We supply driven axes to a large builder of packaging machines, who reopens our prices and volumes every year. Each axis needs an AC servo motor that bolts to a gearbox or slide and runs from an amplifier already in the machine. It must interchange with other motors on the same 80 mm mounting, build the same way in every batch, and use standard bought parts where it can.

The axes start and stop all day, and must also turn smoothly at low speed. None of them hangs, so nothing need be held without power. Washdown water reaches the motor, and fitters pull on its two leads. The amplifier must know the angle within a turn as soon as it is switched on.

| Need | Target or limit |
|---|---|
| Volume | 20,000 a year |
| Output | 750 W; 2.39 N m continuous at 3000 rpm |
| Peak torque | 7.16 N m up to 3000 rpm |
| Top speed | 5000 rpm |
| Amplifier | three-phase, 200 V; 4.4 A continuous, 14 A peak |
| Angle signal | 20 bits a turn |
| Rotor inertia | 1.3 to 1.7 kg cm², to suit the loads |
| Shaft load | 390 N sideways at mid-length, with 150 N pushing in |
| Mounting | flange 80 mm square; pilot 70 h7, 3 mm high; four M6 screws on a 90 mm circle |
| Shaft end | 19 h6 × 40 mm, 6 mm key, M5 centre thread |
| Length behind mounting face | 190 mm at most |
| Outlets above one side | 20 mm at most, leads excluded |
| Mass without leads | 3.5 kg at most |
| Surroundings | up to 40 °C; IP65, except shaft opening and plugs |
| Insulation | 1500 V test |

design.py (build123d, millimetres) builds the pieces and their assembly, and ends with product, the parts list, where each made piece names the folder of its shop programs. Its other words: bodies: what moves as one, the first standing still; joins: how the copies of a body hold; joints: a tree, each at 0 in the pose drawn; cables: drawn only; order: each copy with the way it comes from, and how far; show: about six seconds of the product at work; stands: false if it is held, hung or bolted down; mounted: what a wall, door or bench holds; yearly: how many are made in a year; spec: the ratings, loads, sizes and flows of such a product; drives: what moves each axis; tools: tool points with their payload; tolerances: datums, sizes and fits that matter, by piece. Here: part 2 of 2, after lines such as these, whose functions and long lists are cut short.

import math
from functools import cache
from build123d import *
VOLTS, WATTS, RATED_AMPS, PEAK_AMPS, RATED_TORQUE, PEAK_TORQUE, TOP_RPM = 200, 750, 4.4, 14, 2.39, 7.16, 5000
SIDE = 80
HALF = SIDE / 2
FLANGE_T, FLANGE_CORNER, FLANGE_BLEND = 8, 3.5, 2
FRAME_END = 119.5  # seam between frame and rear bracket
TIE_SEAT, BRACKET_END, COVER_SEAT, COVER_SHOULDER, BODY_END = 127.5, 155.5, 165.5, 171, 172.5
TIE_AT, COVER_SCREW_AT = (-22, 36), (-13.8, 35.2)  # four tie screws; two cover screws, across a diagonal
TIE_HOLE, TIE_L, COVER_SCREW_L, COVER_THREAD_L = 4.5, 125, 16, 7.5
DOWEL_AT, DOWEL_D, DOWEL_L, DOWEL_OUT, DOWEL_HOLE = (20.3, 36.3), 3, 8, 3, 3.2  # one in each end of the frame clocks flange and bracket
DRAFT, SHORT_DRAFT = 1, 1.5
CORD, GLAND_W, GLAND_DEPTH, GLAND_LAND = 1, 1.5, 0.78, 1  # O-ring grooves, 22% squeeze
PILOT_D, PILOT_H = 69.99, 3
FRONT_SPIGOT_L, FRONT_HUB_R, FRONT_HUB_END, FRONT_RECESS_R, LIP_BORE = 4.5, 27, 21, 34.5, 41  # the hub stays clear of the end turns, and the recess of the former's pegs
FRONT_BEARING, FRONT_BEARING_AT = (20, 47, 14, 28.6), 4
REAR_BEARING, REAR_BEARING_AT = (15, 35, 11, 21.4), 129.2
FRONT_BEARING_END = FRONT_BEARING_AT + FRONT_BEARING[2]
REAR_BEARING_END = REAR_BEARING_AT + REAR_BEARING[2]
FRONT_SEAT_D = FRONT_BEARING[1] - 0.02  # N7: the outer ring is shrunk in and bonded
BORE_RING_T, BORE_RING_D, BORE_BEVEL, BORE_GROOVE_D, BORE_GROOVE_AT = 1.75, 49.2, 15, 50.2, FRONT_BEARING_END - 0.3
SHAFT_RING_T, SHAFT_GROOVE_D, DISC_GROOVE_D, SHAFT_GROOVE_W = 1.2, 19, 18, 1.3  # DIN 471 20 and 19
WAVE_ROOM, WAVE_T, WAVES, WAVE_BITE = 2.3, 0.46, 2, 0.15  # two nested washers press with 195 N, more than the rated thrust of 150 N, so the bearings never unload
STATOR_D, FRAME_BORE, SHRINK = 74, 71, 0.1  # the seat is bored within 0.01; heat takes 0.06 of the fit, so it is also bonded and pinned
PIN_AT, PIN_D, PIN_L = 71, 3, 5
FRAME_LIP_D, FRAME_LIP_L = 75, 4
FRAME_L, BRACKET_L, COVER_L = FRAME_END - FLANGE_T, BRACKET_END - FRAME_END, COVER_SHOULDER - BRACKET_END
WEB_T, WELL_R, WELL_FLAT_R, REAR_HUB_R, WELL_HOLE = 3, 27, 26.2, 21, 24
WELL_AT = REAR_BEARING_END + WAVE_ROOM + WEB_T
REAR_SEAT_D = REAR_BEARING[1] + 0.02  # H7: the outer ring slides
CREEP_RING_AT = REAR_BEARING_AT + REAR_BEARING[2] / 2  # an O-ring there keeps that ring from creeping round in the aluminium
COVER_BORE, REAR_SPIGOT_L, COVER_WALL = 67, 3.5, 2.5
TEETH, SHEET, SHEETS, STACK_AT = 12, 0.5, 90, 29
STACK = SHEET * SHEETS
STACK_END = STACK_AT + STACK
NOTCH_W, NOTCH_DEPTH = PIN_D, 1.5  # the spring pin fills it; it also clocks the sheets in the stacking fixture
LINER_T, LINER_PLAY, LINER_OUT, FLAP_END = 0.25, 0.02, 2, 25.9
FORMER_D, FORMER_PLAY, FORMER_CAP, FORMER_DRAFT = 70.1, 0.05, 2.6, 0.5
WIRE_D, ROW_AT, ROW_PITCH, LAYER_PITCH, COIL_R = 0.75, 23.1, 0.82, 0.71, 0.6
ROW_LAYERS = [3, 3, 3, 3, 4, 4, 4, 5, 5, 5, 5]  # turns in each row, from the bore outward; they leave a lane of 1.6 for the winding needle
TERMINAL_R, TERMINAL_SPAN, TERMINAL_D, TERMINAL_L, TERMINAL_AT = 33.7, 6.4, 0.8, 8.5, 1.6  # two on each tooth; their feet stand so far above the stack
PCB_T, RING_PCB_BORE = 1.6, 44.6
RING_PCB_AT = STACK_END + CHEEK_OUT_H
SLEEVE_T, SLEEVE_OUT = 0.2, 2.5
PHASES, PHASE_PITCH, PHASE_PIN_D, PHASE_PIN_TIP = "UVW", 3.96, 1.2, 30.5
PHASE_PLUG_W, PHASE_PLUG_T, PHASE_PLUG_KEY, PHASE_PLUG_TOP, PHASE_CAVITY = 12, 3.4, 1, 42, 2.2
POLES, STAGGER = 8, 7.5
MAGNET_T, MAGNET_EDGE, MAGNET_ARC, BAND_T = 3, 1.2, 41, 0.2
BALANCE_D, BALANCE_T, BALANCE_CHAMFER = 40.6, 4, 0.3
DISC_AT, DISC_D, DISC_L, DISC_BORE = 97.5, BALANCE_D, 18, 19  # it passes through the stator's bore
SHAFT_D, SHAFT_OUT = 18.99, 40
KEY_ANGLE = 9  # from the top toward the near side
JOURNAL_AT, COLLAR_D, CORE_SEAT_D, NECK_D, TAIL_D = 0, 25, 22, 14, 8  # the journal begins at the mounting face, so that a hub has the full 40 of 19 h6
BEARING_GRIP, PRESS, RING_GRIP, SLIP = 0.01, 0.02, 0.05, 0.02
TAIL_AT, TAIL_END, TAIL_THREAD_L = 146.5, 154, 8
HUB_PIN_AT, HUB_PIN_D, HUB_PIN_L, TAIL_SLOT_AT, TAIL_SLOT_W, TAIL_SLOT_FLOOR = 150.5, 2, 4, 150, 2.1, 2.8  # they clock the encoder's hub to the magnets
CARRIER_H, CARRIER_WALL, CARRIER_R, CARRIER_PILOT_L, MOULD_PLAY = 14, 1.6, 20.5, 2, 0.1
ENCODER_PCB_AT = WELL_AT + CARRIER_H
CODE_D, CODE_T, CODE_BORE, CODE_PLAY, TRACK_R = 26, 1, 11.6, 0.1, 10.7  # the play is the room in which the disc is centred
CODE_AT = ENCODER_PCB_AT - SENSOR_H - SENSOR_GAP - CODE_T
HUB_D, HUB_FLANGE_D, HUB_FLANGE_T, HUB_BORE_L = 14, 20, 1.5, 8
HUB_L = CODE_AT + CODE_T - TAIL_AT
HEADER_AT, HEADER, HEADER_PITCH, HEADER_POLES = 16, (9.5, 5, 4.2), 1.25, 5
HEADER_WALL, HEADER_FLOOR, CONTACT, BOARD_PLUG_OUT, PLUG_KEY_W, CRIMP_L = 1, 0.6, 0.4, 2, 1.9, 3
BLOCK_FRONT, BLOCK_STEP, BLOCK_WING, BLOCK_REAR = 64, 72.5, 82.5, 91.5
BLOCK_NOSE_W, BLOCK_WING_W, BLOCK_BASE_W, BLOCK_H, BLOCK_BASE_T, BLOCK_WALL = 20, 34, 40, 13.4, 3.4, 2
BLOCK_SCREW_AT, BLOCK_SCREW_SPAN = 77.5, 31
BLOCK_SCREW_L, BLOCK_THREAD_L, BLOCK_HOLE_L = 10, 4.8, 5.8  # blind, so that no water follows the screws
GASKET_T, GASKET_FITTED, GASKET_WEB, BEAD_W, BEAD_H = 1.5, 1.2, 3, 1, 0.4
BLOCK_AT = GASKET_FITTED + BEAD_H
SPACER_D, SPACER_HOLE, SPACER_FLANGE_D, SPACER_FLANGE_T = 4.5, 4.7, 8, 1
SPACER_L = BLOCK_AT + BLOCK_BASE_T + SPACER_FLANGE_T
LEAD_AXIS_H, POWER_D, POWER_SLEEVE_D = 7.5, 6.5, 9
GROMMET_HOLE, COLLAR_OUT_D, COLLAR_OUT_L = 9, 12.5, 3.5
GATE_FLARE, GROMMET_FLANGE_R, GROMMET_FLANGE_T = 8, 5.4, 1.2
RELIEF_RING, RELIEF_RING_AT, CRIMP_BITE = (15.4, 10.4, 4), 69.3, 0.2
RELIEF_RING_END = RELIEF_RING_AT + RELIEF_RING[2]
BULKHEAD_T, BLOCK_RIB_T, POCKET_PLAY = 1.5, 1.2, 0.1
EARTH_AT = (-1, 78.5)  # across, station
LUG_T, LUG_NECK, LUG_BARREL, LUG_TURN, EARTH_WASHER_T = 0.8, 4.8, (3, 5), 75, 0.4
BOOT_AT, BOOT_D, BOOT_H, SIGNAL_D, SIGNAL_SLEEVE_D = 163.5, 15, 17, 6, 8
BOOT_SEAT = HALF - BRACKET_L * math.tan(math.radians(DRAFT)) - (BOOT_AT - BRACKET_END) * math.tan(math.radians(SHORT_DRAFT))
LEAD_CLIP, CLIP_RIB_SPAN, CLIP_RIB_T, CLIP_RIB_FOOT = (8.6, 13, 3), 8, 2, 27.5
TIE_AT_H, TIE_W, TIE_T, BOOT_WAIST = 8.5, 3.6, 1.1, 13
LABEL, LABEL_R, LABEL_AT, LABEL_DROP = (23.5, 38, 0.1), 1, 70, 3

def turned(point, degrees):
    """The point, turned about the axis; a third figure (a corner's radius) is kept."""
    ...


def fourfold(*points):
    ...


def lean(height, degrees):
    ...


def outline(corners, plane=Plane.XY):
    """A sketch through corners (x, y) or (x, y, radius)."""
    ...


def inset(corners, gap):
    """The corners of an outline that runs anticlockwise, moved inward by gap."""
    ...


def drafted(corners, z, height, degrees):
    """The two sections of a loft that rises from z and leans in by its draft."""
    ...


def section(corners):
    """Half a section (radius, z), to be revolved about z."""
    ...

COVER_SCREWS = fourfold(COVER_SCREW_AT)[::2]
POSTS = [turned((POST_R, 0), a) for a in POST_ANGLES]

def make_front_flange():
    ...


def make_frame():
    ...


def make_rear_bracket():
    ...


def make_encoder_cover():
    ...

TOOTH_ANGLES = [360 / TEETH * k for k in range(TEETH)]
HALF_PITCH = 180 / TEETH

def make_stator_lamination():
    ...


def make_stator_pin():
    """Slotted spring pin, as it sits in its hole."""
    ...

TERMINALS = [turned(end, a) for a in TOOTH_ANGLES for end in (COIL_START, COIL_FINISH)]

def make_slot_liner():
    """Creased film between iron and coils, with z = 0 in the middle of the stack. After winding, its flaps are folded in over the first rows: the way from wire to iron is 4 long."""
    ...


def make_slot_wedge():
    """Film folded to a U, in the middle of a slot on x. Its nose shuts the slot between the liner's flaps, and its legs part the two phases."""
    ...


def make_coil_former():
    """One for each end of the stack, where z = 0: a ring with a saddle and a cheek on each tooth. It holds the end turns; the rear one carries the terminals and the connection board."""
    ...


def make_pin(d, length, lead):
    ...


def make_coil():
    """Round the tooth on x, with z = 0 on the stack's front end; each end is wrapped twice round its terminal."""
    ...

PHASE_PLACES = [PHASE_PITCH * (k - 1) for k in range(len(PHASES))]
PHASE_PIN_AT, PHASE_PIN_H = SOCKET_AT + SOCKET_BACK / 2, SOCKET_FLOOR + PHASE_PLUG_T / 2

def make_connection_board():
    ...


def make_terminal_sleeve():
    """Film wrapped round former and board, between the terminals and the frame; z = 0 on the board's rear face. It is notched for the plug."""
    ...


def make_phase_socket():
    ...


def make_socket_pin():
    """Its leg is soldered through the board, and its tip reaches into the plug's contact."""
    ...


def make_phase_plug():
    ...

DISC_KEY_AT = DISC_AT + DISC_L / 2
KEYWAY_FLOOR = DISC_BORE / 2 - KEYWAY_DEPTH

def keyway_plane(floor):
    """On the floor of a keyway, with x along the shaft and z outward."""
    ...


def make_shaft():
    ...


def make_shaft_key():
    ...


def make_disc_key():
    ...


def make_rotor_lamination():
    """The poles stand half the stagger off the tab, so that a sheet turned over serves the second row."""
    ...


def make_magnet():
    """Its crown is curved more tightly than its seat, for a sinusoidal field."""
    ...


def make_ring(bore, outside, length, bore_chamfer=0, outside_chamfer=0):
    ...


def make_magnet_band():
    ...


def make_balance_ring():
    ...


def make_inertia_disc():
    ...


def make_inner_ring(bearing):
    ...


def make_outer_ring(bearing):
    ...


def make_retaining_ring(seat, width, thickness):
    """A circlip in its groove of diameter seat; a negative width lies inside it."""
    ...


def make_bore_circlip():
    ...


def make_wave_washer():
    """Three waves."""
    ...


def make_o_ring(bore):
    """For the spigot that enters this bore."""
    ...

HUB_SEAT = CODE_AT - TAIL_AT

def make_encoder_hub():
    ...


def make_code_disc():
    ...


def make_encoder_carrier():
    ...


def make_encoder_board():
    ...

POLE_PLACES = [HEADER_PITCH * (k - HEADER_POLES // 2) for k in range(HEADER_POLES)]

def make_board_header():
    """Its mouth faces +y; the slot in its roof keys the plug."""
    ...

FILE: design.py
def make_header_pin():
    """It reaches into the plug's contact, and its foot is soldered to the board."""
    _, depth, height = HEADER
    tip, leg, heel, top = BOARD_PLUG_OUT - CRIMP_L, HEADER_WALL - depth, -depth - 0.2, (height + CONTACT) / 2
    with BuildPart() as pin:
        extrude(outline([(tip, top), (leg - CONTACT, top), (leg - CONTACT, CONTACT), (heel, CONTACT), (heel, 0), (leg, 0), (leg, top - CONTACT), (tip, top - CONTACT)], Plane.YZ), amount=CONTACT / 2, both=True)
    return pin.part


def make_board_plug():
    width, depth, height = HEADER
    length = depth - HEADER_WALL + BOARD_PLUG_OUT
    with BuildPart() as plug:
        with Locations((0, BOARD_PLUG_OUT, HEADER_FLOOR)):
            Box(width - 2 * HEADER_WALL + 2 * PRESS, length, height - 2 * HEADER_FLOOR, align=(Align.CENTER, Align.MAX, Align.MIN))
            Box(PLUG_KEY_W, length, height - 0.4, align=(Align.CENTER, Align.MAX, Align.MIN))
        # A cavity for each crimped contact
        with Locations(*[(x, BOARD_PLUG_OUT, height / 2) for x in POLE_PLACES]):
            Box(1, length, 1.6, align=(Align.CENTER, Align.MAX, Align.CENTER), mode=Mode.SUBTRACT)
    return plug.part


# ---------------------------------------------------------------- outlets and leads

# The outlet block and its gasket have x along the motor, from the block's screws, and z up.
NOSE, STEP, WING, TAIL = (s - BLOCK_SCREW_AT for s in (BLOCK_FRONT, BLOCK_STEP, BLOCK_WING, BLOCK_REAR))
BLOCK_BASE = [(NOSE, -BLOCK_BASE_W / 2, 3), (TAIL, -BLOCK_BASE_W / 2, 1.5), (TAIL, BLOCK_BASE_W / 2, 1.5), (NOSE, BLOCK_BASE_W / 2, 3)]
BLOCK_SCREWS = [(0, side * BLOCK_SCREW_SPAN / 2) for side in (-1, 1)]
GASKET_WINDOW = [(x, side * (BLOCK_NOSE_W / 2 - BLOCK_WALL), 1) for x, side in ((NOSE + GASKET_WEB, -1), (TAIL - GASKET_WEB, -1), (TAIL - GASKET_WEB, 1), (NOSE + GASKET_WEB, 1))]
GASKET_SIDE = [BLOCK_BASE[0], (-SPACER_HOLE / 2, -BLOCK_BASE_W / 2), *[(side * SPACER_HOLE / 2, (SPACER_HOLE - BLOCK_SCREW_SPAN) / 2, 2) for side in (-1, 1)],
               (SPACER_HOLE / 2, -BLOCK_BASE_W / 2), BLOCK_BASE[1]]  # notched round a spacer
GASKET_OUTLINE = [*GASKET_SIDE, *[(p[0], -p[1], *p[2:]) for p in GASKET_SIDE[::-1]]]
GROMMET_H = LEAD_AXIS_H - BLOCK_AT
BLOCK_SIDE = [(NOSE, -BLOCK_NOSE_W / 2, 2.6), (WING, -BLOCK_NOSE_W / 2, 0.8), (WING, -BLOCK_WING_W / 2, 2.6), (TAIL, -BLOCK_WING_W / 2, 2.6)]
BLOCK_PLAN = [*BLOCK_SIDE, *[(x, -y, r) for x, y, r in BLOCK_SIDE[::-1]]]


def gateway(r, drop, flare, plane):
    """A sketch that arches over the lead at radius r, and whose sides flare down to drop below it."""
    apex = r / math.sin(math.radians(flare))
    return outline([(-lean(apex + drop, flare), -drop), (lean(apex + drop, flare), -drop), (0, apex, r)], plane)


def across_lead(x):
    return Plane((x, 0, GROMMET_H), x_dir=(0, 1, 0), z_dir=(1, 0, 0))


def block_rib(front, rear):
    """It runs from wall to wall, and hangs from the roof down to the block's foot."""
    wall = BLOCK_NOSE_W / 2
    return drafted([(front, -wall), (rear, -wall), (rear, wall), (front, wall)], 0, BLOCK_H, -FORMER_DRAFT)


@cache
def block_room():
    """Two ribs, the walls and the roof form a pocket for the relief ring: it can't be pulled out, pushed in or turned."""
    play = POCKET_PLAY + lean(BLOCK_H - BLOCK_WALL, FORMER_DRAFT)  # at the foot; the ribs' draft narrows the pocket toward the roof
    front, rear = RELIEF_RING_AT - BLOCK_SCREW_AT - play, RELIEF_RING_END - BLOCK_SCREW_AT + play
    with BuildPart() as room:
        loft(drafted(inset(BLOCK_PLAN, BLOCK_WALL), 0, BLOCK_H - BLOCK_WALL, DRAFT), ruled=True)
        fillet(room.edges().group_by(Axis.Z)[-1], 0.35)
        for rib in ((front - BULKHEAD_T, front), (rear, rear + BLOCK_RIB_T)):
            loft(block_rib(*rib), ruled=True, mode=Mode.SUBTRACT)
        extrude(gateway(POWER_D / 2 + 0.2, GROMMET_H, 2, across_lead(NOSE + BLOCK_WALL + 1)), amount=-NOSE)
    return room.part


def grommet_gate(reach):
    """The way through the nose, open below; it runs out in front by reach."""
    with BuildPart() as gate:
        extrude(gateway(GROMMET_HOLE / 2, LEAD_AXIS_H, GATE_FLARE, across_lead(NOSE - reach)), amount=reach + BLOCK_WALL + 0.6)
    return gate.part


def make_outlet_block():
    """A hood that is set down over the lead once that is plugged in and earthed."""
    bead = (BLOCK_WALL - BEAD_W) / 2
    with BuildPart() as block:
        loft(drafted(BLOCK_PLAN, 0, BLOCK_H, DRAFT), ruled=True)
        fillet(block.edges().group_by(Axis.Z)[-1], 0.8)
        loft(drafted(BLOCK_BASE, 0, BLOCK_BASE_T, DRAFT), ruled=True)
        with Locations((STEP, 0, BLOCK_H - 0.3)):
            Box(BLOCK_NOSE_W, BLOCK_WING_W, 1, align=(Align.MAX, Align.CENTER, Align.MIN), mode=Mode.SUBTRACT)
        add(block_room(), mode=Mode.SUBTRACT)
        # A narrow bead under the walls is all that presses the gasket
        loft(drafted(inset(BLOCK_PLAN, bead), 0, -BEAD_H, -10), ruled=True)
        loft(drafted(inset(BLOCK_PLAN, bead + BEAD_W), 0, -BEAD_H, 10), ruled=True, mode=Mode.SUBTRACT)
        with Locations(*BLOCK_SCREWS):
            Hole(SPACER_HOLE / 2)
        add(grommet_gate(1), mode=Mode.SUBTRACT)
    return block.part


def make_outlet_gasket():
    with BuildPart() as gasket:
        extrude(outline(GASKET_OUTLINE), amount=GASKET_T)
        extrude(outline(GASKET_WINDOW), amount=GASKET_T, mode=Mode.SUBTRACT)
    return gasket.part


def make_block_spacer():
    """The screw clamps it against the frame, which sets the gasket's squeeze; its flange holds the block down."""
    under = SPACER_L - SPACER_FLANGE_T
    with BuildPart() as spacer:
        revolve(section([(3.2 / 2, 0), (SPACER_D / 2 - 0.3, 0), (SPACER_D / 2, 0.3), (SPACER_D / 2, under), (SPACER_FLANGE_D / 2, under), (SPACER_FLANGE_D / 2, SPACER_L), (3.2 / 2, SPACER_L)]), Axis.Z)
    return spacer.part


def crimp_flange(size, jacket):
    with BuildPart() as flange:
        with BuildSketch():
            RectangleRounded(*size[:2], 1.5)
            Circle(jacket / 2 - CRIMP_BITE, mode=Mode.SUBTRACT)
        extrude(amount=size[2])
    return flange.part


def make_relief_ring():
    """Crimped on the end of the power lead's jacket."""
    return crimp_flange(RELIEF_RING, POWER_D)


GROMMET_NECK = GROMMET_HOLE + 0.6  # the hole squeezes the rubber onto the jacket


def make_power_grommet():
    """z = 0 on the block's nose. The block wedges it onto the jacket and down on the gasket; the flange behind the wall keeps it in."""
    sole, behind = LEAD_AXIS_H - GASKET_FITTED, BLOCK_WALL + 0.2
    with BuildPart() as grommet:
        revolve(section([(0, -COLLAR_OUT_L), (COLLAR_OUT_D / 2, -COLLAR_OUT_L, 1), (COLLAR_OUT_D / 2, 0), (0, 0)]), Axis.Z)
        extrude(gateway(GROMMET_NECK / 2, sole, GATE_FLARE, Plane.XY), amount=behind)
        extrude(gateway(GROMMET_FLANGE_R, sole, GATE_FLARE, Plane.XY.offset(behind)), amount=GROMMET_FLANGE_T)
        Hole(POWER_D / 2)
    return grommet.part


BOOT_NECK_L, BOOT_FOOT = 6.6, (12.5, GROMMET_HOLE, 1.5)


def make_encoder_boot():
    """z = 0 on the cover's top; the oval foot lies inside the cover, and the tie draws the waist onto the lead."""
    bore, neck, r, waist = SIGNAL_D / 2, GROMMET_NECK / 2, BOOT_D / 2, BOOT_WAIST / 2
    with BuildPart() as boot:
        with BuildSketch(Plane.XY.offset(-BOOT_NECK_L)):
            SlotOverall(*BOOT_FOOT[:2], rotation=90)
        extrude(amount=-BOOT_FOOT[2])
        revolve(section([(0, -BOOT_NECK_L), (neck, -BOOT_NECK_L), (neck, 0), (r, 0), (r, TIE_AT_H - 1), (waist, TIE_AT_H - 0.1), (waist, TIE_AT_H + TIE_W + 0.1),
                         (r - 0.3, TIE_AT_H + TIE_W + 1), (r - 0.3, BOOT_H, 2.8), (0, BOOT_H)]), Axis.Z)
        Hole(bore)
    return boot.part


def make_cable_tie():
    with BuildPart() as tie:
        with BuildSketch():
            Circle(BOOT_WAIST / 2 + TIE_T - 0.2)
            Circle(BOOT_WAIST / 2 - 0.2, mode=Mode.SUBTRACT)
        extrude(amount=TIE_W)
        with Locations((BOOT_WAIST / 2 + 0.6, 0, TIE_W / 2)):
            Box(4.2, 6, 6, align=(Align.MIN, Align.CENTER, Align.CENTER))
            Box(6, TIE_T, TIE_W, align=(Align.MIN, Align.CENTER, Align.CENTER))
    return tie.part


def make_lead_clip():
    """Crimped on the end of the encoder lead's jacket. Its ears bear under the boot's foot, and its back lies on the cover's ribs."""
    return crimp_flange(LEAD_CLIP, SIGNAL_D)


def make_earth_lug():
    """Ring terminal; its crimp barrel stands upright toward -x."""
    with BuildPart() as lug:
        with BuildSketch():
            Circle(3)
            Rectangle(LUG_NECK, 2.4, align=(Align.MAX, Align.CENTER))
            Circle(3.2 / 2, mode=Mode.SUBTRACT)
        extrude(amount=LUG_T)
        with Locations((-LUG_NECK, 0, 0)):
            Cylinder(LUG_BARREL[0] / 2, LUG_BARREL[1], align=(Align.CENTER, Align.CENTER, Align.MIN))
    return lug.part


def make_earth_washer():
    """Its teeth are pressed flat."""
    with BuildPart() as washer:
        add(make_ring(3.2, 6, EARTH_WASHER_T))
        with PolarLocations(3, 9):
            Box(1.4, 0.4, 1, mode=Mode.SUBTRACT)
    return washer.part


def make_label():
    with BuildPart() as label:
        with BuildSketch():
            RectangleRounded(*LABEL[:2], LABEL_R)
        extrude(amount=LABEL[2])
    return label.part


NUT_D, NUT_L = 18, 11


def make_encoder_plug():
    """Angled plug with a ribbed gland nut; the lead enters along +x at the origin."""
    with BuildPart() as plug:
        with BuildSketch(Plane.YZ):
            Circle(5.5)
        extrude(amount=NUT_L + 5)
        with BuildSketch(Plane.YZ.offset(1.5)):
            Circle(NUT_D / 2)
            with PolarLocations(NUT_D / 2, 20, start_angle=9):
                Circle(0.7, mode=Mode.SUBTRACT)
        extrude(amount=NUT_L)
        with BuildSketch(Plane.YZ.offset(NUT_L + 2.5)):
            RegularPolygon(NUT_D / 2, 8, major_radius=False, rotation=22.5)
        extrude(amount=13)
        # The contact shell and its latch stand to the side
        with Locations((NUT_L + 9, -NUT_D / 2 + 1, -2)):
            Box(11, 7, 12, align=(Align.CENTER, Align.MAX, Align.CENTER))
            Box(14, 4, 5, align=(Align.CENTER, Align.MAX, Align.CENTER))
    return plug.part


PLUG_W, PLUG_ANGLE = 10, 45


def make_power_plug():
    """Latching plug on an angled hood; the lead enters along +x at the origin."""
    with BuildPart() as plug:
        extrude(outline([(0, -4.5), (10.5, -1.5), (21, 1.5, 1), (20, 11), (10, 15), (0, 5)], Plane.XZ), amount=PLUG_W / 2, both=True)
        extrude(outline([(1, -4), (2.5, -7), (17.5, -4, 0.8), (17, -0.7), (15, -1.2), (14.5, -2.6), (10, -3.5), (10, -1)], Plane.XZ), amount=2, both=True)
        # Contact housing: two rows of contacts, and the latch
        housing = [(0, 0), (27.5, 0, 0.8), (27.5, -2.5, 0.8), (17.5, -2.5), (17.5, -4.2), (27.5, -4.2, 0.8), (27.5, -7, 0.8), (16, -7), (16, -11.5, 1), (21, -11.8), (21.5, -10.5),
                   (25.5, -12), (25.5, -13.2), (0, -13.2)]
        extrude(outline([(p[0] + 8, p[1] + 18, *p[2:]) for p in (turned(p, PLUG_ANGLE) for p in housing)], Plane.XZ), amount=PLUG_W / 2 - 1, both=True)
    return plug.part


# ---------------------------------------------------------------- screws

def make_cap_screw(d, length):
    """ISO 4762"""
    head, key = {3: (5.5, 2.5), 4: (7, 3)}[d]
    with BuildPart() as screw:
        revolve(section([(0, -length), (d * 0.38, -length), (d / 2, d * 0.12 - length), (d / 2, 0), (head / 2, 0), (head / 2, d * 0.9), (head / 2 - d * 0.09, d), (0, d)]), Axis.Z)
        with BuildSketch(Plane.XY.offset(d)):
            RegularPolygon(key / 2, 6, major_radius=False)
        extrude(amount=-d * 0.55, mode=Mode.SUBTRACT)
    return screw.part


def make_pan_screw(length):
    """ISO 7045 M3"""
    with BuildPart() as screw:
        revolve(section([(0, -length), (1.15, -length), (1.5, 0.36 - length), (1.5, 0), (2.8, 0), (2.8, 1.1), (2.4, 1.8), (1.6, 2.4), (0, 2.4)]), Axis.Z)
        with BuildSketch(Plane.XY.offset(2.4)):
            Rectangle(3, 0.7)
            Rectangle(0.7, 3)
        extrude(amount=-1.4, mode=Mode.SUBTRACT)
    return screw.part


# ---------------------------------------------------------------- places

def at(station, x=0, y=0, turn=0):
    """A place on the motor's axis, or x toward the far side and y above it, for a piece built along z."""
    return Location(Plane((station, x, HALF + y), x_dir=(0, 1, 0), z_dir=(1, 0, 0))) * Rot(0, 0, turn)


def point(station, x=0, y=0):
    return [station, x, HALF + y]


OVER = Rot(0, 180, 0)  # turns a piece end for end about its y
ROW = SHEETS // 2
LUG_PLACE = Pos(EARTH_AT[1], EARTH_AT[0], SIDE) * Rot(0, 0, LUG_TURN)
CLIP_AT = BOOT_SEAT - BOOT_NECK_L - BOOT_FOOT[2] - LEAD_CLIP[2]
ENCODER_PLUG_AT, ENCODER_PLUG_TURN = (104, -17, SIDE + NUT_D / 2), 30
POWER_PLUG_AT, POWER_PLUG_TILT = (121.5, 34, 81), -37

if __name__ == "__main__":
    stator_sheet, rotor_sheet, former, coil, magnet = make_stator_lamination(), make_rotor_lamination(), make_coil_former(), make_coil(), make_magnet()
    liner, balance_ring, header_pin, spacer, label = make_slot_liner(), make_balance_ring(), make_header_pin(), make_block_spacer(), make_label()
    tie_screw, cover_screw, board_screw, block_screw = make_cap_screw(4, TIE_L), make_cap_screw(3, COVER_SCREW_L), make_pan_screw(20), make_pan_screw(BLOCK_SCREW_L)
    wedge, terminal, socket_pin, dowel = make_slot_wedge(), make_pin(TERMINAL_D, TERMINAL_L, 0.25), make_socket_pin(), make_pin(DOWEL_D, DOWEL_L, 0.3)
    wave_washer, header_place, socket_place = make_wave_washer(), at(ENCODER_PCB_AT + PCB_T, 0, HEADER_AT), at(RING_PCB_AT + PCB_T)
    assembly = Compound(children=[
        at(0) * make_front_flange(),  # Front flange-1
        at(FLANGE_T) * make_frame(),  # Frame-1
        at(FRAME_END) * make_rear_bracket(),  # Rear bracket-1
        at(BRACKET_END) * make_encoder_cover(),  # Encoder cover-1
        *[at(TIE_SEAT, *place) * tie_screw for place in fourfold(TIE_AT)],  # Tie screw
        *[at(COVER_SEAT, *place) * cover_screw for place in COVER_SCREWS],  # Cover screw
        *[at(station, *DOWEL_AT) * dowel for station in (FLANGE_T - DOWEL_OUT, FRAME_END + DOWEL_OUT - DOWEL_L)],  # Frame dowel
        at(FLANGE_T + GLAND_LAND + GLAND_W / 2) * make_o_ring(STATOR_D),  # Flange seal-1
        at(FRAME_END + GLAND_LAND + GLAND_W / 2) * make_o_ring(FRAME_LIP_D),  # Bracket seal-1
        at(BRACKET_END + GLAND_LAND + GLAND_W / 2) * make_o_ring(COVER_BORE),  # Cover seal-1
        *[at(STACK_AT + k * SHEET) * stator_sheet for k in range(SHEETS)],  # Stator lamination
        Pos(PIN_AT, 0, HALF + STATOR_D / 2 - NOTCH_DEPTH) * make_stator_pin(),  # Stator pin-1
        *[at(STACK_AT + STACK / 2, turn=a) * liner for a in TOOTH_ANGLES],  # Slot liner
        *[at(STACK_AT + STACK / 2, turn=a + HALF_PITCH) * wedge for a in TOOTH_ANGLES],  # Slot wedge
        at(STACK_AT) * Rot(180, 0, 0) * former,  # Coil former-1
        at(STACK_END) * former,  # Coil former-2
        *[at(STACK_AT, turn=a) * coil for a in TOOTH_ANGLES],  # Coil
        *[at(STACK_END + TERMINAL_AT, *place) * terminal for place in TERMINALS],  # Coil terminal
        at(RING_PCB_AT) * make_connection_board(),  # Connection board-1
        socket_place * make_terminal_sleeve(),  # Terminal sleeve-1
        socket_place * make_phase_socket(),  # Phase socket-1
        *[socket_place * Pos(x, 0, 0) * socket_pin for x in PHASE_PLACES],  # Socket pin
        socket_place * make_phase_plug(),  # Phase plug-1
        at(0, turn=KEY_ANGLE) * make_shaft(),  # Shaft-1
        at(-SHAFT_OUT, turn=KEY_ANGLE) * Location(keyway_plane(KEYWAY_FLOOR)) * make_shaft_key(),  # Shaft key-1
        at(DISC_KEY_AT, turn=KEY_ANGLE) * Location(keyway_plane(KEYWAY_FLOOR)) * make_disc_key(),  # Disc key-1
        *[at(station) * balance_ring for station in (STACK_AT - BALANCE_T, STACK_END)],  # Balance ring
        *[at(STACK_AT + k * SHEET, turn=KEY_ANGLE) * rotor_sheet for k in range(ROW)],  # Rotor lamination
        *[at(STACK_AT + (k + 1) * SHEET, turn=KEY_ANGLE) * OVER * rotor_sheet for k in range(ROW, SHEETS)],  # Rotor lamination
        *[at(STACK_AT + row * STACK / 2, turn=KEY_ANGLE + (0.5 - row) * STAGGER + 360 / POLES * k) * magnet for row in (0, 1) for k in range(POLES)],  # Magnet
        at(STACK_AT) * make_magnet_band(),  # Magnet band-1
        at(DISC_AT, turn=KEY_ANGLE) * make_inertia_disc(),  # Inertia disc-1
        at(DISC_AT + DISC_L) * make_retaining_ring(DISC_GROOVE_D, 2.5, SHAFT_RING_T),  # Disc circlip-1
        at(FRONT_BEARING_AT) * make_inner_ring(FRONT_BEARING),  # Front bearing inner ring-1
        at(FRONT_BEARING_AT) * make_outer_ring(FRONT_BEARING),  # Front bearing outer ring-1
        at(0) * make_bore_circlip(),  # Bore circlip-1
        at(FRONT_BEARING_AT - SHAFT_RING_T) * make_retaining_ring(SHAFT_GROOVE_D, 2.6, SHAFT_RING_T),  # Shaft circlip-1
        at(REAR_BEARING_AT) * make_inner_ring(REAR_BEARING),  # Rear bearing inner ring-1
        at(REAR_BEARING_AT) * make_outer_ring(REAR_BEARING),  # Rear bearing outer ring-1
        at(CREEP_RING_AT) * make_o_ring(REAR_BEARING[1] + 2 * CORD),  # Creep ring-1
        *[at(REAR_BEARING_END + k * WAVE_T) * wave_washer for k in range(WAVES)],  # Wave washer
        at(WELL_AT) * make_encoder_carrier(),  # Encoder carrier-1
        at(TAIL_AT, turn=KEY_ANGLE) * make_encoder_hub(),  # Encoder hub-1
        at(HUB_PIN_AT, turn=KEY_ANGLE) * Location(keyway_plane(HUB_D / 2 - HUB_PIN_L)) * make_pin(HUB_PIN_D, HUB_PIN_L, 0.2),  # Hub pin-1
        at(CODE_AT) * make_code_disc(),  # Code disc-1
        at(TAIL_AT + HUB_L) * make_cap_screw(3, 8),  # Hub screw-1
        at(ENCODER_PCB_AT) * make_encoder_board(),  # Encoder board-1
        *[at(ENCODER_PCB_AT + PCB_T, *place) * board_screw for place in POSTS],  # Board screw
        header_place * make_board_header(),  # Board header-1
        *[header_place * Pos(x, 0, 0) * header_pin for x in POLE_PLACES],  # Header pin
        header_place * make_board_plug(),  # Board plug-1
        Pos(BOOT_AT, 0, HALF + BOOT_SEAT) * make_encoder_boot(),  # Encoder boot-1
        Pos(BOOT_AT, 0, HALF + BOOT_SEAT + TIE_AT_H) * make_cable_tie(),  # Cable tie-1
        Pos(BOOT_AT, 0, HALF + CLIP_AT) * make_lead_clip(),  # Lead clip-1
        LUG_PLACE * make_earth_lug(),  # Earth lug-1
        LUG_PLACE * Pos(0, 0, LUG_T) * make_earth_washer(),  # Earth washer-1
        LUG_PLACE * Pos(0, 0, LUG_T + EARTH_WASHER_T) * make_pan_screw(5),  # Earth screw-1
        Pos(BLOCK_SCREW_AT, 0, SIDE) * make_outlet_gasket(),  # Outlet gasket-1
        Pos(BLOCK_SCREW_AT, 0, SIDE + BLOCK_AT) * make_outlet_block(),  # Outlet block-1
        *[Pos(BLOCK_SCREW_AT, y, SIDE) * spacer for _, y in BLOCK_SCREWS],  # Block spacer
        *[Pos(BLOCK_SCREW_AT, y, SIDE + SPACER_L) * block_screw for _, y in BLOCK_SCREWS],  # Block screw
        at(BLOCK_FRONT, 0, HALF + LEAD_AXIS_H) * make_power_grommet(),  # Power grommet-1

        at(RELIEF_RING_AT, 0, HALF + LEAD_AXIS_H) * make_relief_ring(),  # Relief ring-1
        Pos(*ENCODER_PLUG_AT) * Rot(0, 0, ENCODER_PLUG_TURN) * make_encoder_plug(),  # Encoder plug-1
        Pos(*POWER_PLUG_AT) * Rot(POWER_PLUG_TILT, 0, 0) * make_power_plug(),  # Power plug-1
        Pos(LABEL_AT, -HALF, HALF - LABEL_DROP) * Rot(90, 0, 0) * label,  # Label-1
        Pos(LABEL_AT, HALF, HALF + LABEL_DROP) * Rot(-90, 0, 0) * label,  # Label-2
    ])


def copies(name, count):
    return [f"{name}-{k + 1}" for k in range(count)]


PAINTED, BLACK, PLATED = "black paint", "black plastic", "zinc steel"
HEADER_UNIT = "keyed header, 5 poles at 1.25, side entry, 50 V 1 A, to 125 C"
SOCKET_UNIT = f"keyed header, 3 poles at {PHASE_PITCH}, side entry, 400 V 15 A, to 150 C"
PIECES = {
    "Front flange": {"folder": "front_flange", "material": "aluminium A380", "finish": PAINTED},
    "Frame": {"folder": "frame", "material": "aluminium 6063-T6", "finish": PAINTED},
    "Rear bracket": {"folder": "rear_bracket", "material": "aluminium A380", "finish": PAINTED},
    "Encoder cover": {"folder": "encoder_cover", "material": "aluminium A380", "finish": PAINTED},
    "Stator lamination": {"folder": "stator_lamination", "material": "electrical steel M400-50A", "finish": "steel"},
    "Coil former": {"folder": "coil_former", "material": "PBT-GF30 V0", "finish": "#e6dcc0 plastic"},
    "Connection board": {"folder": "connection_board", "material": "FR4", "finish": "green plastic"},
    "Shaft": {"folder": "shaft", "material": "steel C45", "finish": "steel"},
    "Rotor lamination": {"folder": "rotor_lamination", "material": "electrical steel M400-50A", "finish": "steel"},
    "Balance ring": {"folder": "balance_ring", "material": "aluminium 6061-T6", "finish": "aluminium"},
    "Inertia disc": {"folder": "inertia_disc", "material": "sintered steel", "finish": "steel"},
    "Encoder carrier": {"folder": "encoder_carrier", "material": "PPS-GF40", "finish": BLACK},
    "Encoder hub": {"folder": "encoder_hub", "material": "aluminium 6061-T6", "finish": "aluminium"},
    "Encoder board": {"folder": "encoder_board", "material": "FR4", "finish": "green plastic"},
    "Encoder boot": {"folder": "encoder_boot", "material": "rubber NBR", "finish": "black rubber"},
    "Outlet block": {"folder": "outlet_block", "material": "PBT-GF30 V0", "finish": BLACK},
    "Outlet gasket": {"folder": "outlet_gasket", "material": "rubber NBR", "finish": "black rubber"},
    "Power grommet": {"folder": "power_grommet", "material": "rubber NBR", "finish": "black rubber"},
    "Label": {"folder": "label", "material": "PET", "finish": "#c4c2ba plastic"},
    # The screws carry a thread-locking patch, all but the earth screw, which has a toothed washer.
    # The tie screws are tightened to 1.5 N m only, since the warm frame doubles their load.
    # The board screws are tightened to 0.4 N m; they clamp through the carrier's posts, whose PPS keeps them tight when the motor has run hot.
    "Tie screw": {"bought": f"motor through-bolt M4 x {TIE_L}, socket head, 10.9", "material": "bolt steel 23MnB4", "finish": PLATED, "grams": 13.5,
                  "threads": [{"male": True, "d": 4, "pitch": 0.7, "from": [0, 0, 20 - TIE_L], "to": [0, 0, -TIE_L]}]},
    "Cover screw": {"bought": f"ISO4762 M3x{COVER_SCREW_L}", "finish": PLATED},
    "Hub screw": {"bought": "ISO4762 M3x8"},
    "Board screw": {"bought": "ISO7045 M3x20", "finish": PLATED},
    "Block screw": {"bought": f"ISO7045 M3x{BLOCK_SCREW_L}", "finish": PLATED},
    "Earth screw": {"bought": "ISO7045 M3x5", "finish": PLATED},
    "Earth washer": {"bought": "toothed lock washer DIN 6798 A 3.2", "material": "spring steel", "finish": PLATED, "grams": 0.05},
    "Block spacer": {"bought": f"flanged spacer 3.2 x {SPACER_D} x {SPACER_L:g}, flange {SPACER_FLANGE_D}, nickel-plated", "material": "brass C360", "finish": "nickel", "grams": 0.7},
    "Frame dowel": {"bought": f"ISO2338 {DOWEL_D}x{DOWEL_L}"},
    "Hub pin": {"bought": f"ISO2338 {HUB_PIN_D}x{HUB_PIN_L}"},
    "Stator pin": {"bought": f"spring pin ISO 8752 {PIN_D} x {PIN_L}", "material": "spring steel", "finish": "blackened steel", "grams": 0.2},
    "Flange seal": {"bought": f"ORING {STATOR_D - 2 * CORD}x{CORD}", "material": "rubber NBR"},
    "Bracket seal": {"bought": f"ORING {FRAME_LIP_D - 2 * CORD}x{CORD}", "material": "rubber NBR"},
    "Cover seal": {"bought": f"ORING {COVER_BORE - 2 * CORD}x{CORD}", "material": "rubber NBR"},
    "Creep ring": {"bought": f"ORING {REAR_BEARING[1]}x{CORD}", "material": "rubber NBR"},
    "Front bearing inner ring": {"bought": "BEARING 6204"},
    "Front bearing outer ring": {"bought": "BEARING 6204"},
    "Rear bearing inner ring": {"bought": "BEARING 6202"},
    "Rear bearing outer ring": {"bought": "BEARING 6202"},
    "Bore circlip": {"bought": f"bevelled circlip for a bore of {FRONT_BEARING[1]}, {BORE_RING_T} thick, {BORE_BEVEL} degrees", "material": "spring steel", "finish": "blackened steel", "grams": 7, "flexible": True},
    "Shaft circlip": {"bought": "circlip DIN 471 20 x 1.2", "material": "spring steel", "finish": "blackened steel", "grams": 1.5, "flexible": True},
    "Disc circlip": {"bought": "circlip DIN 471 19 x 1.2", "material": "spring steel", "finish": "blackened steel", "grams": 1.2, "flexible": True},
    "Wave washer": {"bought": f"overlap wave spring washer 28 x 34.4 x {WAVE_T} for a 35 mm bearing, free height 4.1, 90 N at 2", "material": "spring steel", "finish": "blackened steel",
                    "grams": 1.15, "flexible": True},
    "Shaft key": {"bought": "parallel key DIN 6885 B 6 x 6 x 18", "material": "steel C45", "finish": "steel", "grams": 5},
    "Disc key": {"bought": "parallel key DIN 6885 A 6 x 6 x 14", "material": "steel C45", "finish": "steel", "grams": 3.6},
    # Film, wire and tape are bought on reels; the inserting, winding and banding machines give them their shapes in place
    "Slot liner": {"bought": f"fleece-faced polyester slot-insulation film (DMD) {LINER_T} x {STACK + 2 * LINER_OUT:g}, class F", "material": "PET", "finish": "white plastic", "grams": 0.65},
    "Slot wedge": {"bought": f"fleece-faced polyester slot-closing film (DMD) {LINER_T} x {STACK + 2 * LINER_OUT:g}, class F", "material": "PET", "finish": "white plastic", "grams": 0.3},
    "Terminal sleeve": {"bought": f"fleece-faced polyester insulating film (DMD) {SLEEVE_T}, self-adhesive, class F", "material": "PET", "finish": "#e0c840 plastic", "grams": 0.7, "flexible": True},
    "Coil": {"bought": f"enamelled copper winding wire {WIRE_D}, grade 2, class F, 5.4 m for {sum(ROW_LAYERS)} turns", "material": "copper", "finish": "copper", "grams": 21},
    "Magnet band": {"bought": "glass-fibre banding tape 0.2, resin-impregnated, class F", "material": "glass fibre", "finish": "#ddd2a8 plastic", "grams": 2},
    "Magnet": {"bought": f"NdFeB arc magnet N48SH 13 x {MAGNET_T} x {STACK / 2}, nickel-plated", "material": "NdFeB", "finish": "nickel", "grams": 5.4},
    "Coil terminal": {"bought": f"winding terminal pin {TERMINAL_D} x {TERMINAL_L}, pointed, tinned", "material": "brass C260", "finish": "tin", "grams": 0.04},
    "Phase socket": {"bought": SOCKET_UNIT, "material": "PPS-GF40", "finish": "#e8e2d0 plastic", "grams": 0.6},
    "Socket pin": {"bought": SOCKET_UNIT, "material": "brass C260", "finish": "tin", "grams": 0.1},
    "Phase plug": {"bought": f"keyed crimp plug, 3 poles at {PHASE_PITCH}, 400 V 15 A, to 150 C", "material": "PPS-GF40", "finish": "white plastic", "grams": 1},
    "Code disc": {"bought": f"reflective glass code disc {CODE_D} x {CODE_BORE} x {CODE_T}, with an absolute track, a track of 256 lines and a centring ring", "material": "glass",
                  "finish": "chrome", "grams": 1.1},
    "Board header": {"bought": HEADER_UNIT, "material": "PA6-GF30", "finish": "#e8e2d0 plastic", "grams": 0.2},
    "Header pin": {"bought": HEADER_UNIT, "material": "brass C260", "finish": "tin", "grams": 0.01},
    "Board plug": {"bought": "keyed crimp plug, 5 poles at 1.25, 50 V 1 A, to 125 C", "material": "PBT-GF30", "finish": "white plastic", "grams": 0.2},
    "Relief ring": {"bought": f"strain-relief crimp flange for a jacket of {POWER_D}", "material": "aluminium 1050-H14", "finish": "aluminium", "grams": 1.4},
    "Lead clip": {"bought": f"strain-relief crimp flange for a jacket of {SIGNAL_D}", "material": "aluminium 1050-H14", "finish": "aluminium", "grams": 0.7},
    "Earth lug": {"bought": "right-angle ring terminal M3 for 0.75 mm2, tinned", "material": "copper", "finish": "tin", "grams": 0.4},
    "Cable tie": {"bought": "cable tie 3.6 mm", "material": "PA6", "finish": BLACK, "grams": 0.4, "flexible": True},
    "Encoder plug": {"bought": "angled encoder plug with gland nut, 5 poles, 50 V 1 A", "material": "PA6-GF30", "finish": BLACK, "grams": 10},
    "Power plug": {"bought": "latching power plug with angled hood, 3 poles and earth, 250 V 15 A", "material": "PA6-GF30", "finish": BLACK, "grams": 9},
}


FRONT, REAR, UP, DOWN = [-1, 0, 0], [1, 0, 0], [0, 0, 1], [0, 0, -1]
KEY_WAY = [0, *turned((0, 1), KEY_ANGLE)]
STATOR_SHEETS, ROTOR_SHEETS = copies("Stator lamination", SHEETS), copies("Rotor lamination", SHEETS)
LINERS, FORMERS, COILS, MAGNETS = copies("Slot liner", TEETH), copies("Coil former", 2), copies("Coil", TEETH), copies("Magnet", 2 * POLES)
WEDGES, COIL_TERMINALS, DOWELS = copies("Slot wedge", TEETH), copies("Coil terminal", len(TERMINALS)), copies("Frame dowel", 2)
PINS, SOCKET_PINS = copies("Header pin", HEADER_POLES), copies("Socket pin", len(PHASES))

JOINS = [
    # The sheets of both stacks are baked together by their bonding varnish. The frame is shrunk over the stator with retaining compound, and pinned.
    *[[a, b, "glue"] for stack in (STATOR_SHEETS, ROTOR_SHEETS) for a, b in zip(stack, stack[1:])],
    *[[name, "Frame-1", "press"] for name in (*STATOR_SHEETS, "Stator pin-1", *DOWELS)],
    # The impregnating varnish bonds liners, wedges and formers to the whole stack; one sheet is named for each
    *[[liner, STATOR_SHEETS[ROW], "glue"] for liner in LINERS], *[[wedge, liner, "glue"] for wedge, liner in zip(WEDGES, LINERS)],
    [FORMERS[0], STATOR_SHEETS[0], "glue"], [FORMERS[1], STATOR_SHEETS[-1], "glue"],
    *[[coil, former, "linked"] for coil in COILS for former in FORMERS],
    # The terminals are set in epoxy before winding: pressed in, they would split the filled plastic.
    *[[name, FORMERS[1], "glue"] for name in COIL_TERMINALS], *[[name, COILS[k // 2], "solder"] for k, name in enumerate(COIL_TERMINALS)],
    *[[name, "Connection board-1", "solder"] for name in (*COIL_TERMINALS, *SOCKET_PINS)], ["Terminal sleeve-1", FORMERS[1], "glue"],
    *[[sheet, "Shaft-1", "glue"] for sheet in ROTOR_SHEETS],
    # A magnet is bonded to all sheets of its row; the middle one is named
    *[[magnet, ROTOR_SHEETS[ROW // 2 + k // POLES * ROW], "glue"] for k, magnet in enumerate(MAGNETS)],
    *[[magnet, "Magnet band-1", "glue"] for magnet in MAGNETS],
    # The balance rings are shrunk on, and bonded to the end sheets.
    ["Balance ring-1", ROTOR_SHEETS[0], "glue"], ["Balance ring-2", ROTOR_SHEETS[-1], "glue"],
    *[[name, "Shaft-1", "press"] for name in (*copies("Balance ring", 2), "Inertia disc-1", "Front bearing inner ring-1", "Rear bearing inner ring-1", "Shaft key-1", "Disc key-1")],
    # The front bearing goes into the warmed flange with retaining compound, which holds it when heat has eased the fit.
    ["Front bearing outer ring-1", "Front flange-1", "press"],
    # The O-ring grips the outer ring against turning, but lets it slide under the wave washers
    ["Creep ring-1", "Rear bearing outer ring-1", "press"],
    ["Code disc-1", "Encoder hub-1", "glue"], ["Hub pin-1", "Encoder hub-1", "press"],
    *[[name, "Encoder board-1", "solder"] for name in ("Board header-1", *PINS)], ["Board plug-1", "Board header-1", "press"], ["Phase plug-1", "Phase socket-1", "press"],
    # The boot is squeezed in its hole, and catches behind the wall. The grommet is shut in between block and gasket.
    ["Encoder boot-1", "Encoder cover-1", "press"], ["Cable tie-1", "Encoder boot-1", "tie"],
    ["Encoder plug-1", "Frame-1", "rests"], ["Label-1", "Frame-1", "glue"], ["Label-2", "Frame-1", "glue"]]


def put(names, way=None, travel=None):
    step = {"put": [names] if isinstance(names, str) else list(names)}
    return {**step, "from": way, "travel": travel} if way else step


ORDER = [
    put("Frame-1"), put(DOWELS[0], FRONT, 10), put(DOWELS[1], REAR, 10),
    {"group": "stator", "steps": [
        put(STATOR_SHEETS[0]), *[put(sheet, REAR, 5) for sheet in STATOR_SHEETS[1:]],
        put(LINERS, REAR, 55), put(FORMERS[0], FRONT, 10), put(FORMERS[1], REAR, 10), put(COIL_TERMINALS, REAR, 10),
        # The winder wraps each coil's ends on its terminals. All joints are soldered, tested and varnished here, in the open.
        {"put": COILS, "in_place": "wound"}, put(WEDGES, REAR, 60),
        {"group": "phase board", "steps": [put("Connection board-1"), put(["Phase socket-1", *SOCKET_PINS], REAR, 5)]},
        put("@phase board", REAR, 10), {"put": ["Terminal sleeve-1"], "in_place": "wound"}]},
    put("@stator", FRONT, 86), put("Stator pin-1", UP, 10),
    {"group": "rotor", "steps": [
        put("Shaft-1"), put("Balance ring-1", REAR, 135), *[put(sheet, REAR, 130) for sheet in ROTOR_SHEETS[:ROW]], put(MAGNETS[:POLES], REAR, 25),
        *[put(sheet, REAR, 110) for sheet in ROTOR_SHEETS[ROW:]], put(MAGNETS[POLES:], REAR, 25),
        put("Balance ring-2", REAR, 90), {"put": ["Magnet band-1"], "in_place": "wound"},
        put("Disc key-1", KEY_WAY, 15), put("Inertia disc-1", REAR, 70), put("Disc circlip-1", REAR, 45),
        put(["Rear bearing inner ring-1", "Rear bearing outer ring-1"], REAR, 30),
        {"group": "front end", "steps": [
            put("Front flange-1"), put(["Front bearing inner ring-1", "Front bearing outer ring-1"], REAR, 25), put("Bore circlip-1", REAR, 10), put("Flange seal-1", REAR, 12)]},
        # A sleeve through the flange's lip presses on the inner ring alone.
        put("@front end", FRONT, 66), put("Shaft circlip-1", FRONT, 51)]},
    # The magnets pull sideways, so the rotor goes in between centres, in its two tapped ends, with the frame set true to them.
    put("@rotor", FRONT, 150), put("Bracket seal-1", REAR, 40),
    {"group": "rear end", "steps": [put("Rear bracket-1"), put("Wave washer-2", FRONT, 30), put("Wave washer-1", FRONT, 30), put("Creep ring-1", FRONT, 25), put("Cover seal-1", REAR, 10)]},
    put("@rear end", REAR, 45),
    put(copies("Tie screw", 4), REAR, 160),
    # The power lead comes with grommet, relief ring, lug and plug on it. It is earthed and plugged in from above, then laid down, and the block goes over it.
    put("Outlet gasket-1", UP, 10), put("Earth lug-1", UP, 10), put("Earth washer-1", UP, 10), put("Earth screw-1", UP, 10), put("Phase plug-1", UP, 20),
    put(["Power grommet-1", "Relief ring-1"], UP, 15), put("Outlet block-1", UP, 20), put(copies("Block spacer", 2), UP, 20), put(copies("Block screw", 2), UP, 25),
    put("Encoder carrier-1", REAR, 20),
    {"group": "hub", "steps": [put("Encoder hub-1"), put("Hub pin-1", KEY_WAY, 10)]},
    put("@hub", REAR, 20), put("Hub screw-1", REAR, 15),
    # The shaft is turned under a camera, and the disc is nudged until its ring runs true within 0.005; then its adhesive is cured by light.
    put("Code disc-1", REAR, 10),
    {"group": "encoder electronics", "steps": [put("Encoder board-1"), put(["Board header-1", *PINS], REAR, 5)]},
    put("@encoder electronics", REAR, 10), put(copies("Board screw", 3), REAR, 25), put("Board plug-1", UP, 8),
    # The clip is crimped on the lead once that is through the boot, and is drawn back into its seat.
    {"group": "cover", "steps": [
        put("Encoder cover-1"), put("Encoder boot-1", UP, 12), {"put": ["Lead clip-1"], "path": [[0, 0, -10], [-20, 0, 0]]}, {"put": ["Cable tie-1"], "in_place": "tied"}]},
    put("@cover", REAR, 20), put(copies("Cover screw", 2), REAR, 25),
    # Phasing: the shaft is spun, the sensor trims out what eccentricity is left, and the angle at which the back EMF of U passes zero is stored as the encoder's zero.
    put("Encoder plug-1", UP, 25), put("Power plug-1", [0, 1, 0], 30),
    put("Shaft key-1", KEY_WAY, 15), put("Label-1", [0, -1, 0], 5), put("Label-2", [0, 1, 0], 5)]


def lead(d, finish, *points):
    """A cable on the stator through points; a pair gives a point and the way the cable runs there."""
    return {"d": d, "finish": finish, "through": [["stator", *map(list, p)] if len(p) == 2 else ["stator", list(p)] for p in points]}


JACKET_OUT = 1  # how far each jacket runs on past its crimp
JACKET_END, BOOT_TOP = (RELIEF_RING_END + JACKET_OUT, 0, SIDE + LEAD_AXIS_H), (BOOT_AT, 0, HALF + BOOT_SEAT + BOOT_H)
SLEEVE_START, BOOT_END = (BLOCK_FRONT - COLLAR_OUT_L, 0, SIDE + LEAD_AXIS_H), (BOOT_AT, 0, HALF + CLIP_AT - JACKET_OUT)
SLEEVE_END, SLEEVE_WAY = (18, 11, 88), (-1, 0.25, -0.25)
CORE_D_POWER, CORE_D_SIGNAL, IN_JACKET = 1.6, 0.9, 1.3
CORE_BEND, EARTH_LOOP_H = 3 * CORE_D_POWER, 91
LUG_MOUTH = (LUG_PLACE * Pos(-LUG_NECK, 0, LUG_BARREL[1])).position
CORES_AT = ENCODER_PCB_AT + PCB_T + HEADER[2] / 2
# The encoder's cores pass boot and clip inside their jacket, then lie in a loop under the cover, which lifts off far enough to pull the plug: station, x, y, heading
SERVICE_LOOP = [*[(BOOT_AT + 1.2, 0, end[2] - HALF, 270) for end in (BOOT_TOP, BOOT_END)],
                (167, 5.5, 18, 315), (167.5, 11, 5, 270), (167.5, 0, -9, 180), (165.5, -11, 5, 90), (CORES_AT, -11, 18, 90),
                (CORES_AT, -5.5, 23.5, 0), (CORES_AT, 0, HEADER_AT + BOARD_PLUG_OUT, 270), (CORES_AT, 0, HEADER_AT + BOARD_PLUG_OUT - CRIMP_L, 270)]


def in_jacket(across, up):
    return (JACKET_END[0], across * IN_JACKET, JACKET_END[2] + up * IN_JACKET), REAR


def phase_core(finish, start, across):
    """From the jacket's end, in one bend down into the plug, to its contact."""
    station = RING_PCB_AT + PCB_T + PHASE_PIN_H
    return lead(CORE_D_POWER, finish, start, (point(station - CORE_BEND, across, PHASE_PLUG_TOP + CORE_BEND), REAR),
                (point(station, across, PHASE_PLUG_TOP), DOWN), (point(station, across, PHASE_PIN_TIP), DOWN))


def earth_core():
    """It makes a turn under the block's roof: 35 long where the phases are 15, so it is the last to go taut."""
    x, y, z = LUG_MOUTH + (CORE_BEND, 0, CORE_BEND)
    return lead(CORE_D_POWER, "#8fb020 plastic", in_jacket(1, 1), ((x, -y, EARTH_LOOP_H), REAR), ((x - y, 0, EARTH_LOOP_H), (0, -1, 0)), ((x, y, z), FRONT), (LUG_MOUTH, DOWN))


def signal_core(finish, aside):
    """It runs beside the middle of the loop, and closer to it in the jacket."""
    points = []
    for station, x, y, heading in SERVICE_LOOP:
        dx, dy = turned((0, aside if y < BOOT_END[2] - HALF else 0.8 * aside), heading)
        points.append((point(station, x + dx, y + dy), [0, *turned((1, 0), heading)]))
    return lead(CORE_D_SIGNAL, finish, *points)


# Rails and what they feed:
# - Motor: three phases of 200 V from the amplifier's inverter, 4.4 A rated and 14 A peak. They run through the power plug (15 A) and three cores of 0.75 mm2
#   to the phase plug and its socket (15 A), the connection board and the twelve coils, 0.83 ohm a phase. The fourth core earths the frame at the earth screw.
# - Encoder: 5 V and at most 0.15 A from the amplifier, through the encoder plug, the board's plug and its header. The sensor and its own lamp take the 5 V; the board's regulator
#   gives 3.3 V to the sensor's port, the processor, the thermistor and the RS-485 driver, whose pair returns in the same lead. The angle within a turn is known at power-up.
# - Fuse, current limit and overload trip are the amplifier's; the motor is never put on the mains.
# - There is no brake and no fan. The machine's stop button cuts the amplifier's output, which is the motor's only supply.
# - The cores of both leads end inside the hot motor, and are insulated with ETFE (150 C); the jackets are oil-resistant PVC of the 105 C grade.
CABLES = [
    # Power lead, in its sleeve outside the block
    lead(POWER_D, "black rubber", (JACKET_END, FRONT), (SLEEVE_START, FRONT)),
    lead(POWER_SLEEVE_D, "black rubber", (SLEEVE_START, FRONT), (36, -1, 86.5), (15, -3, 86), (-4, -2, 89.5), (-28, 6, 90), (-42, 26, 81),
         (-33, 47, 69), (-10, 54, 65), (38, 50, 67.5), (88, 39, 75.5), (POWER_PLUG_AT, REAR)),
    *[phase_core(f"{colour} plastic", in_jacket(*place), x) for colour, place, x in zip(("red", "white", "black"), ((-1, 1), (-1, -1), (1, -1)), PHASE_PLACES)],
    earth_core(),
    # Encoder lead: through the boot, sleeved, then bare to its plug
    lead(SIGNAL_D, "black rubber", (BOOT_END, UP), (BOOT_TOP, UP)),
    lead(SIGNAL_SLEEVE_D, "black rubber", (BOOT_TOP, UP), (155.5, 0, 110), (140.5, 1, 115), (108, 2, 111), (84, 2, 106), (58, 3, 100), (SLEEVE_END, SLEEVE_WAY)),
    lead(SIGNAL_D, "black rubber", (SLEEVE_END, SLEEVE_WAY), (0, 14, 88), (-17, 1.5, 99.5), (-1, -15, 108), (16, -21, 105), (41, -25, 93), (70.5, -25, 87), (89.5, -23, 87.5),
         (ENCODER_PLUG_AT, turned((1, 0, 0), ENCODER_PLUG_TURN))),
    # Its cores: 5 V, 0 V, the data pair and the shield's drain
    *[signal_core(f"{colour} plastic", x) for x, colour in zip(POLE_PLACES[::-1], ("red", "black", "blue", "yellow", "grey"))]]


def band(diameter, z, under, over):
    """The limits of a round face, from its size as drawn."""
    return {"at": [0, -diameter / 2, z], "size": [under, over]}


def level(r, z, within):
    """How far a plane face may stand off its place along the axis."""
    return {"at": [0, -r, z], "place": within}


# The bands hold the standard faces and the fits that must stay tight; the levels hold the sensor's gap and the wave washers' room.
FRAME_FACE_R, WELL_FACE_R = (FRAME_LIP_D / 2 + HALF) / 2, WELL_HOLE / 2 + 3
LIMITS = {
    "Shaft": [
        band(SHAFT_D, -SHAFT_OUT / 2, -0.003, 0.01),  # 19 h6
        band(FRONT_BEARING[0] + BEARING_GRIP, FRONT_BEARING_END / 2, -0.008, 0), band(REAR_BEARING[0] + BEARING_GRIP, CREEP_RING_AT, -0.008, 0),  # within k6
        band(DISC_BORE + PRESS, DISC_KEY_AT, -0.005, 0.005),
        level(COLLAR_D / 2 - 1, FRONT_BEARING_END, 0.1), level(DISC_BORE / 2 - 1, REAR_BEARING_AT, 0.05), level(NECK_D / 2 - 1, TAIL_AT, 0.05)],
    "Front flange": [
        band(PILOT_D, -PILOT_H / 2, -0.02, 0.01), band(FRONT_SEAT_D, FRONT_BEARING_END / 2, -0.013, 0.012),  # 70 h7 and 47 N7
        level(LIP_BORE / 2 + 1, FRONT_BEARING_AT, 0.05)],
    "Frame": [band(STATOR_D, STACK_AT, -0.01, 0.01), level(FRAME_FACE_R, FRAME_L, 0.05)],
    "Rear bracket": [
        *[band(REAR_SEAT_D, CREEP_RING_AT - FRAME_END + side * GLAND_W, -0.02, 0.005) for side in (-1, 1)],  # 35 H7
        level(FRAME_FACE_R, 0, 0.05), *[level(WELL_FACE_R, station - FRAME_END, 0.05) for station in (WELL_AT - WEB_T, WELL_AT)]],
    "Stator lamination": [band(STATOR_D + SHRINK, SHEET / 2, -0.06, 0.03)],
    "Balance ring": [band(CORE_SEAT_D, BALANCE_T / 2, -0.01, 0.01)],
    "Inertia disc": [band(DISC_BORE, DISC_L / 2, -0.007, 0.007)],
    "Encoder hub": [level(HUB_FLANGE_D / 2 - 1, HUB_SEAT, 0.05)],
    "Encoder carrier": [level(CARRIER_R - CARRIER_WALL / 2, CARRIER_H, 0.1)]}

product = {
    "name": "AC servo motor, 750 W, 80 mm flange",
    "yearly": 20000,
    "pieces": PIECES,
    "bodies": {"stator": ["Frame-1"],
               "rotor": ["Shaft-1", "Shaft key-1", "Disc key-1", "Shaft circlip-1", "Disc circlip-1", *ROTOR_SHEETS, *MAGNETS, "Magnet band-1", *copies("Balance ring", 2), "Inertia disc-1",
                         "Front bearing inner ring-1", "Rear bearing inner ring-1", "Encoder hub-1", "Hub pin-1", "Code disc-1", "Hub screw-1"]},
    "joins": JOINS,
    "joints": [{"name": "shaft", "type": "hinge", "on": "stator", "moves": "rotor", "at": point(0), "axis": REAR}],
    # All twelve coils drive all sixteen magnets, with 0.56 N m/A when warm; one of each is named
    "drives": [{"joint": "shaft", "by": ["Coil-1", "Magnet-1"], "rated": RATED_TORQUE, "peak": PEAK_TORQUE, "speed": TOP_RPM * 6, "brake": False}],
    "tools": [{"on": "Shaft-1", "at": point(-SHAFT_OUT / 2), "payload_kg": 40}],
    "tolerances": {name: {"features": features} for name, features in LIMITS.items()},
    "cables": CABLES,
    "order": ORDER,
    "show": [{"move": {"shaft": 90}, "seconds": 0.7}, {"move": {"shaft": -90}, "seconds": 1}, {"move": {"shaft": 1080}, "seconds": 3, "steady": True},
             {"move": {"shaft": 720}, "seconds": 1.3}],
    "stands": False,
    "mounted": ["Front flange-1"],
    # The volts are the amplifier's three-phase output, the watts are those at the shaft, and IP65 leaves out the shaft's opening and the plugs
    "spec": {"grams": 3000, "volts": VOLTS, "watts": WATTS, "ip": 65, "mates": [["Front flange-1", "PCD 90"]],
             "loads": [{"joint": "shaft", "newton_metres": PEAK_TORQUE}, {"on": "Shaft-1", "newtons": 390, "way": DOWN, "at": point(-SHAFT_OUT / 2)},
                       {"on": "Shaft-1", "newtons": 150, "way": REAR, "at": point(-SHAFT_OUT)}]},
}
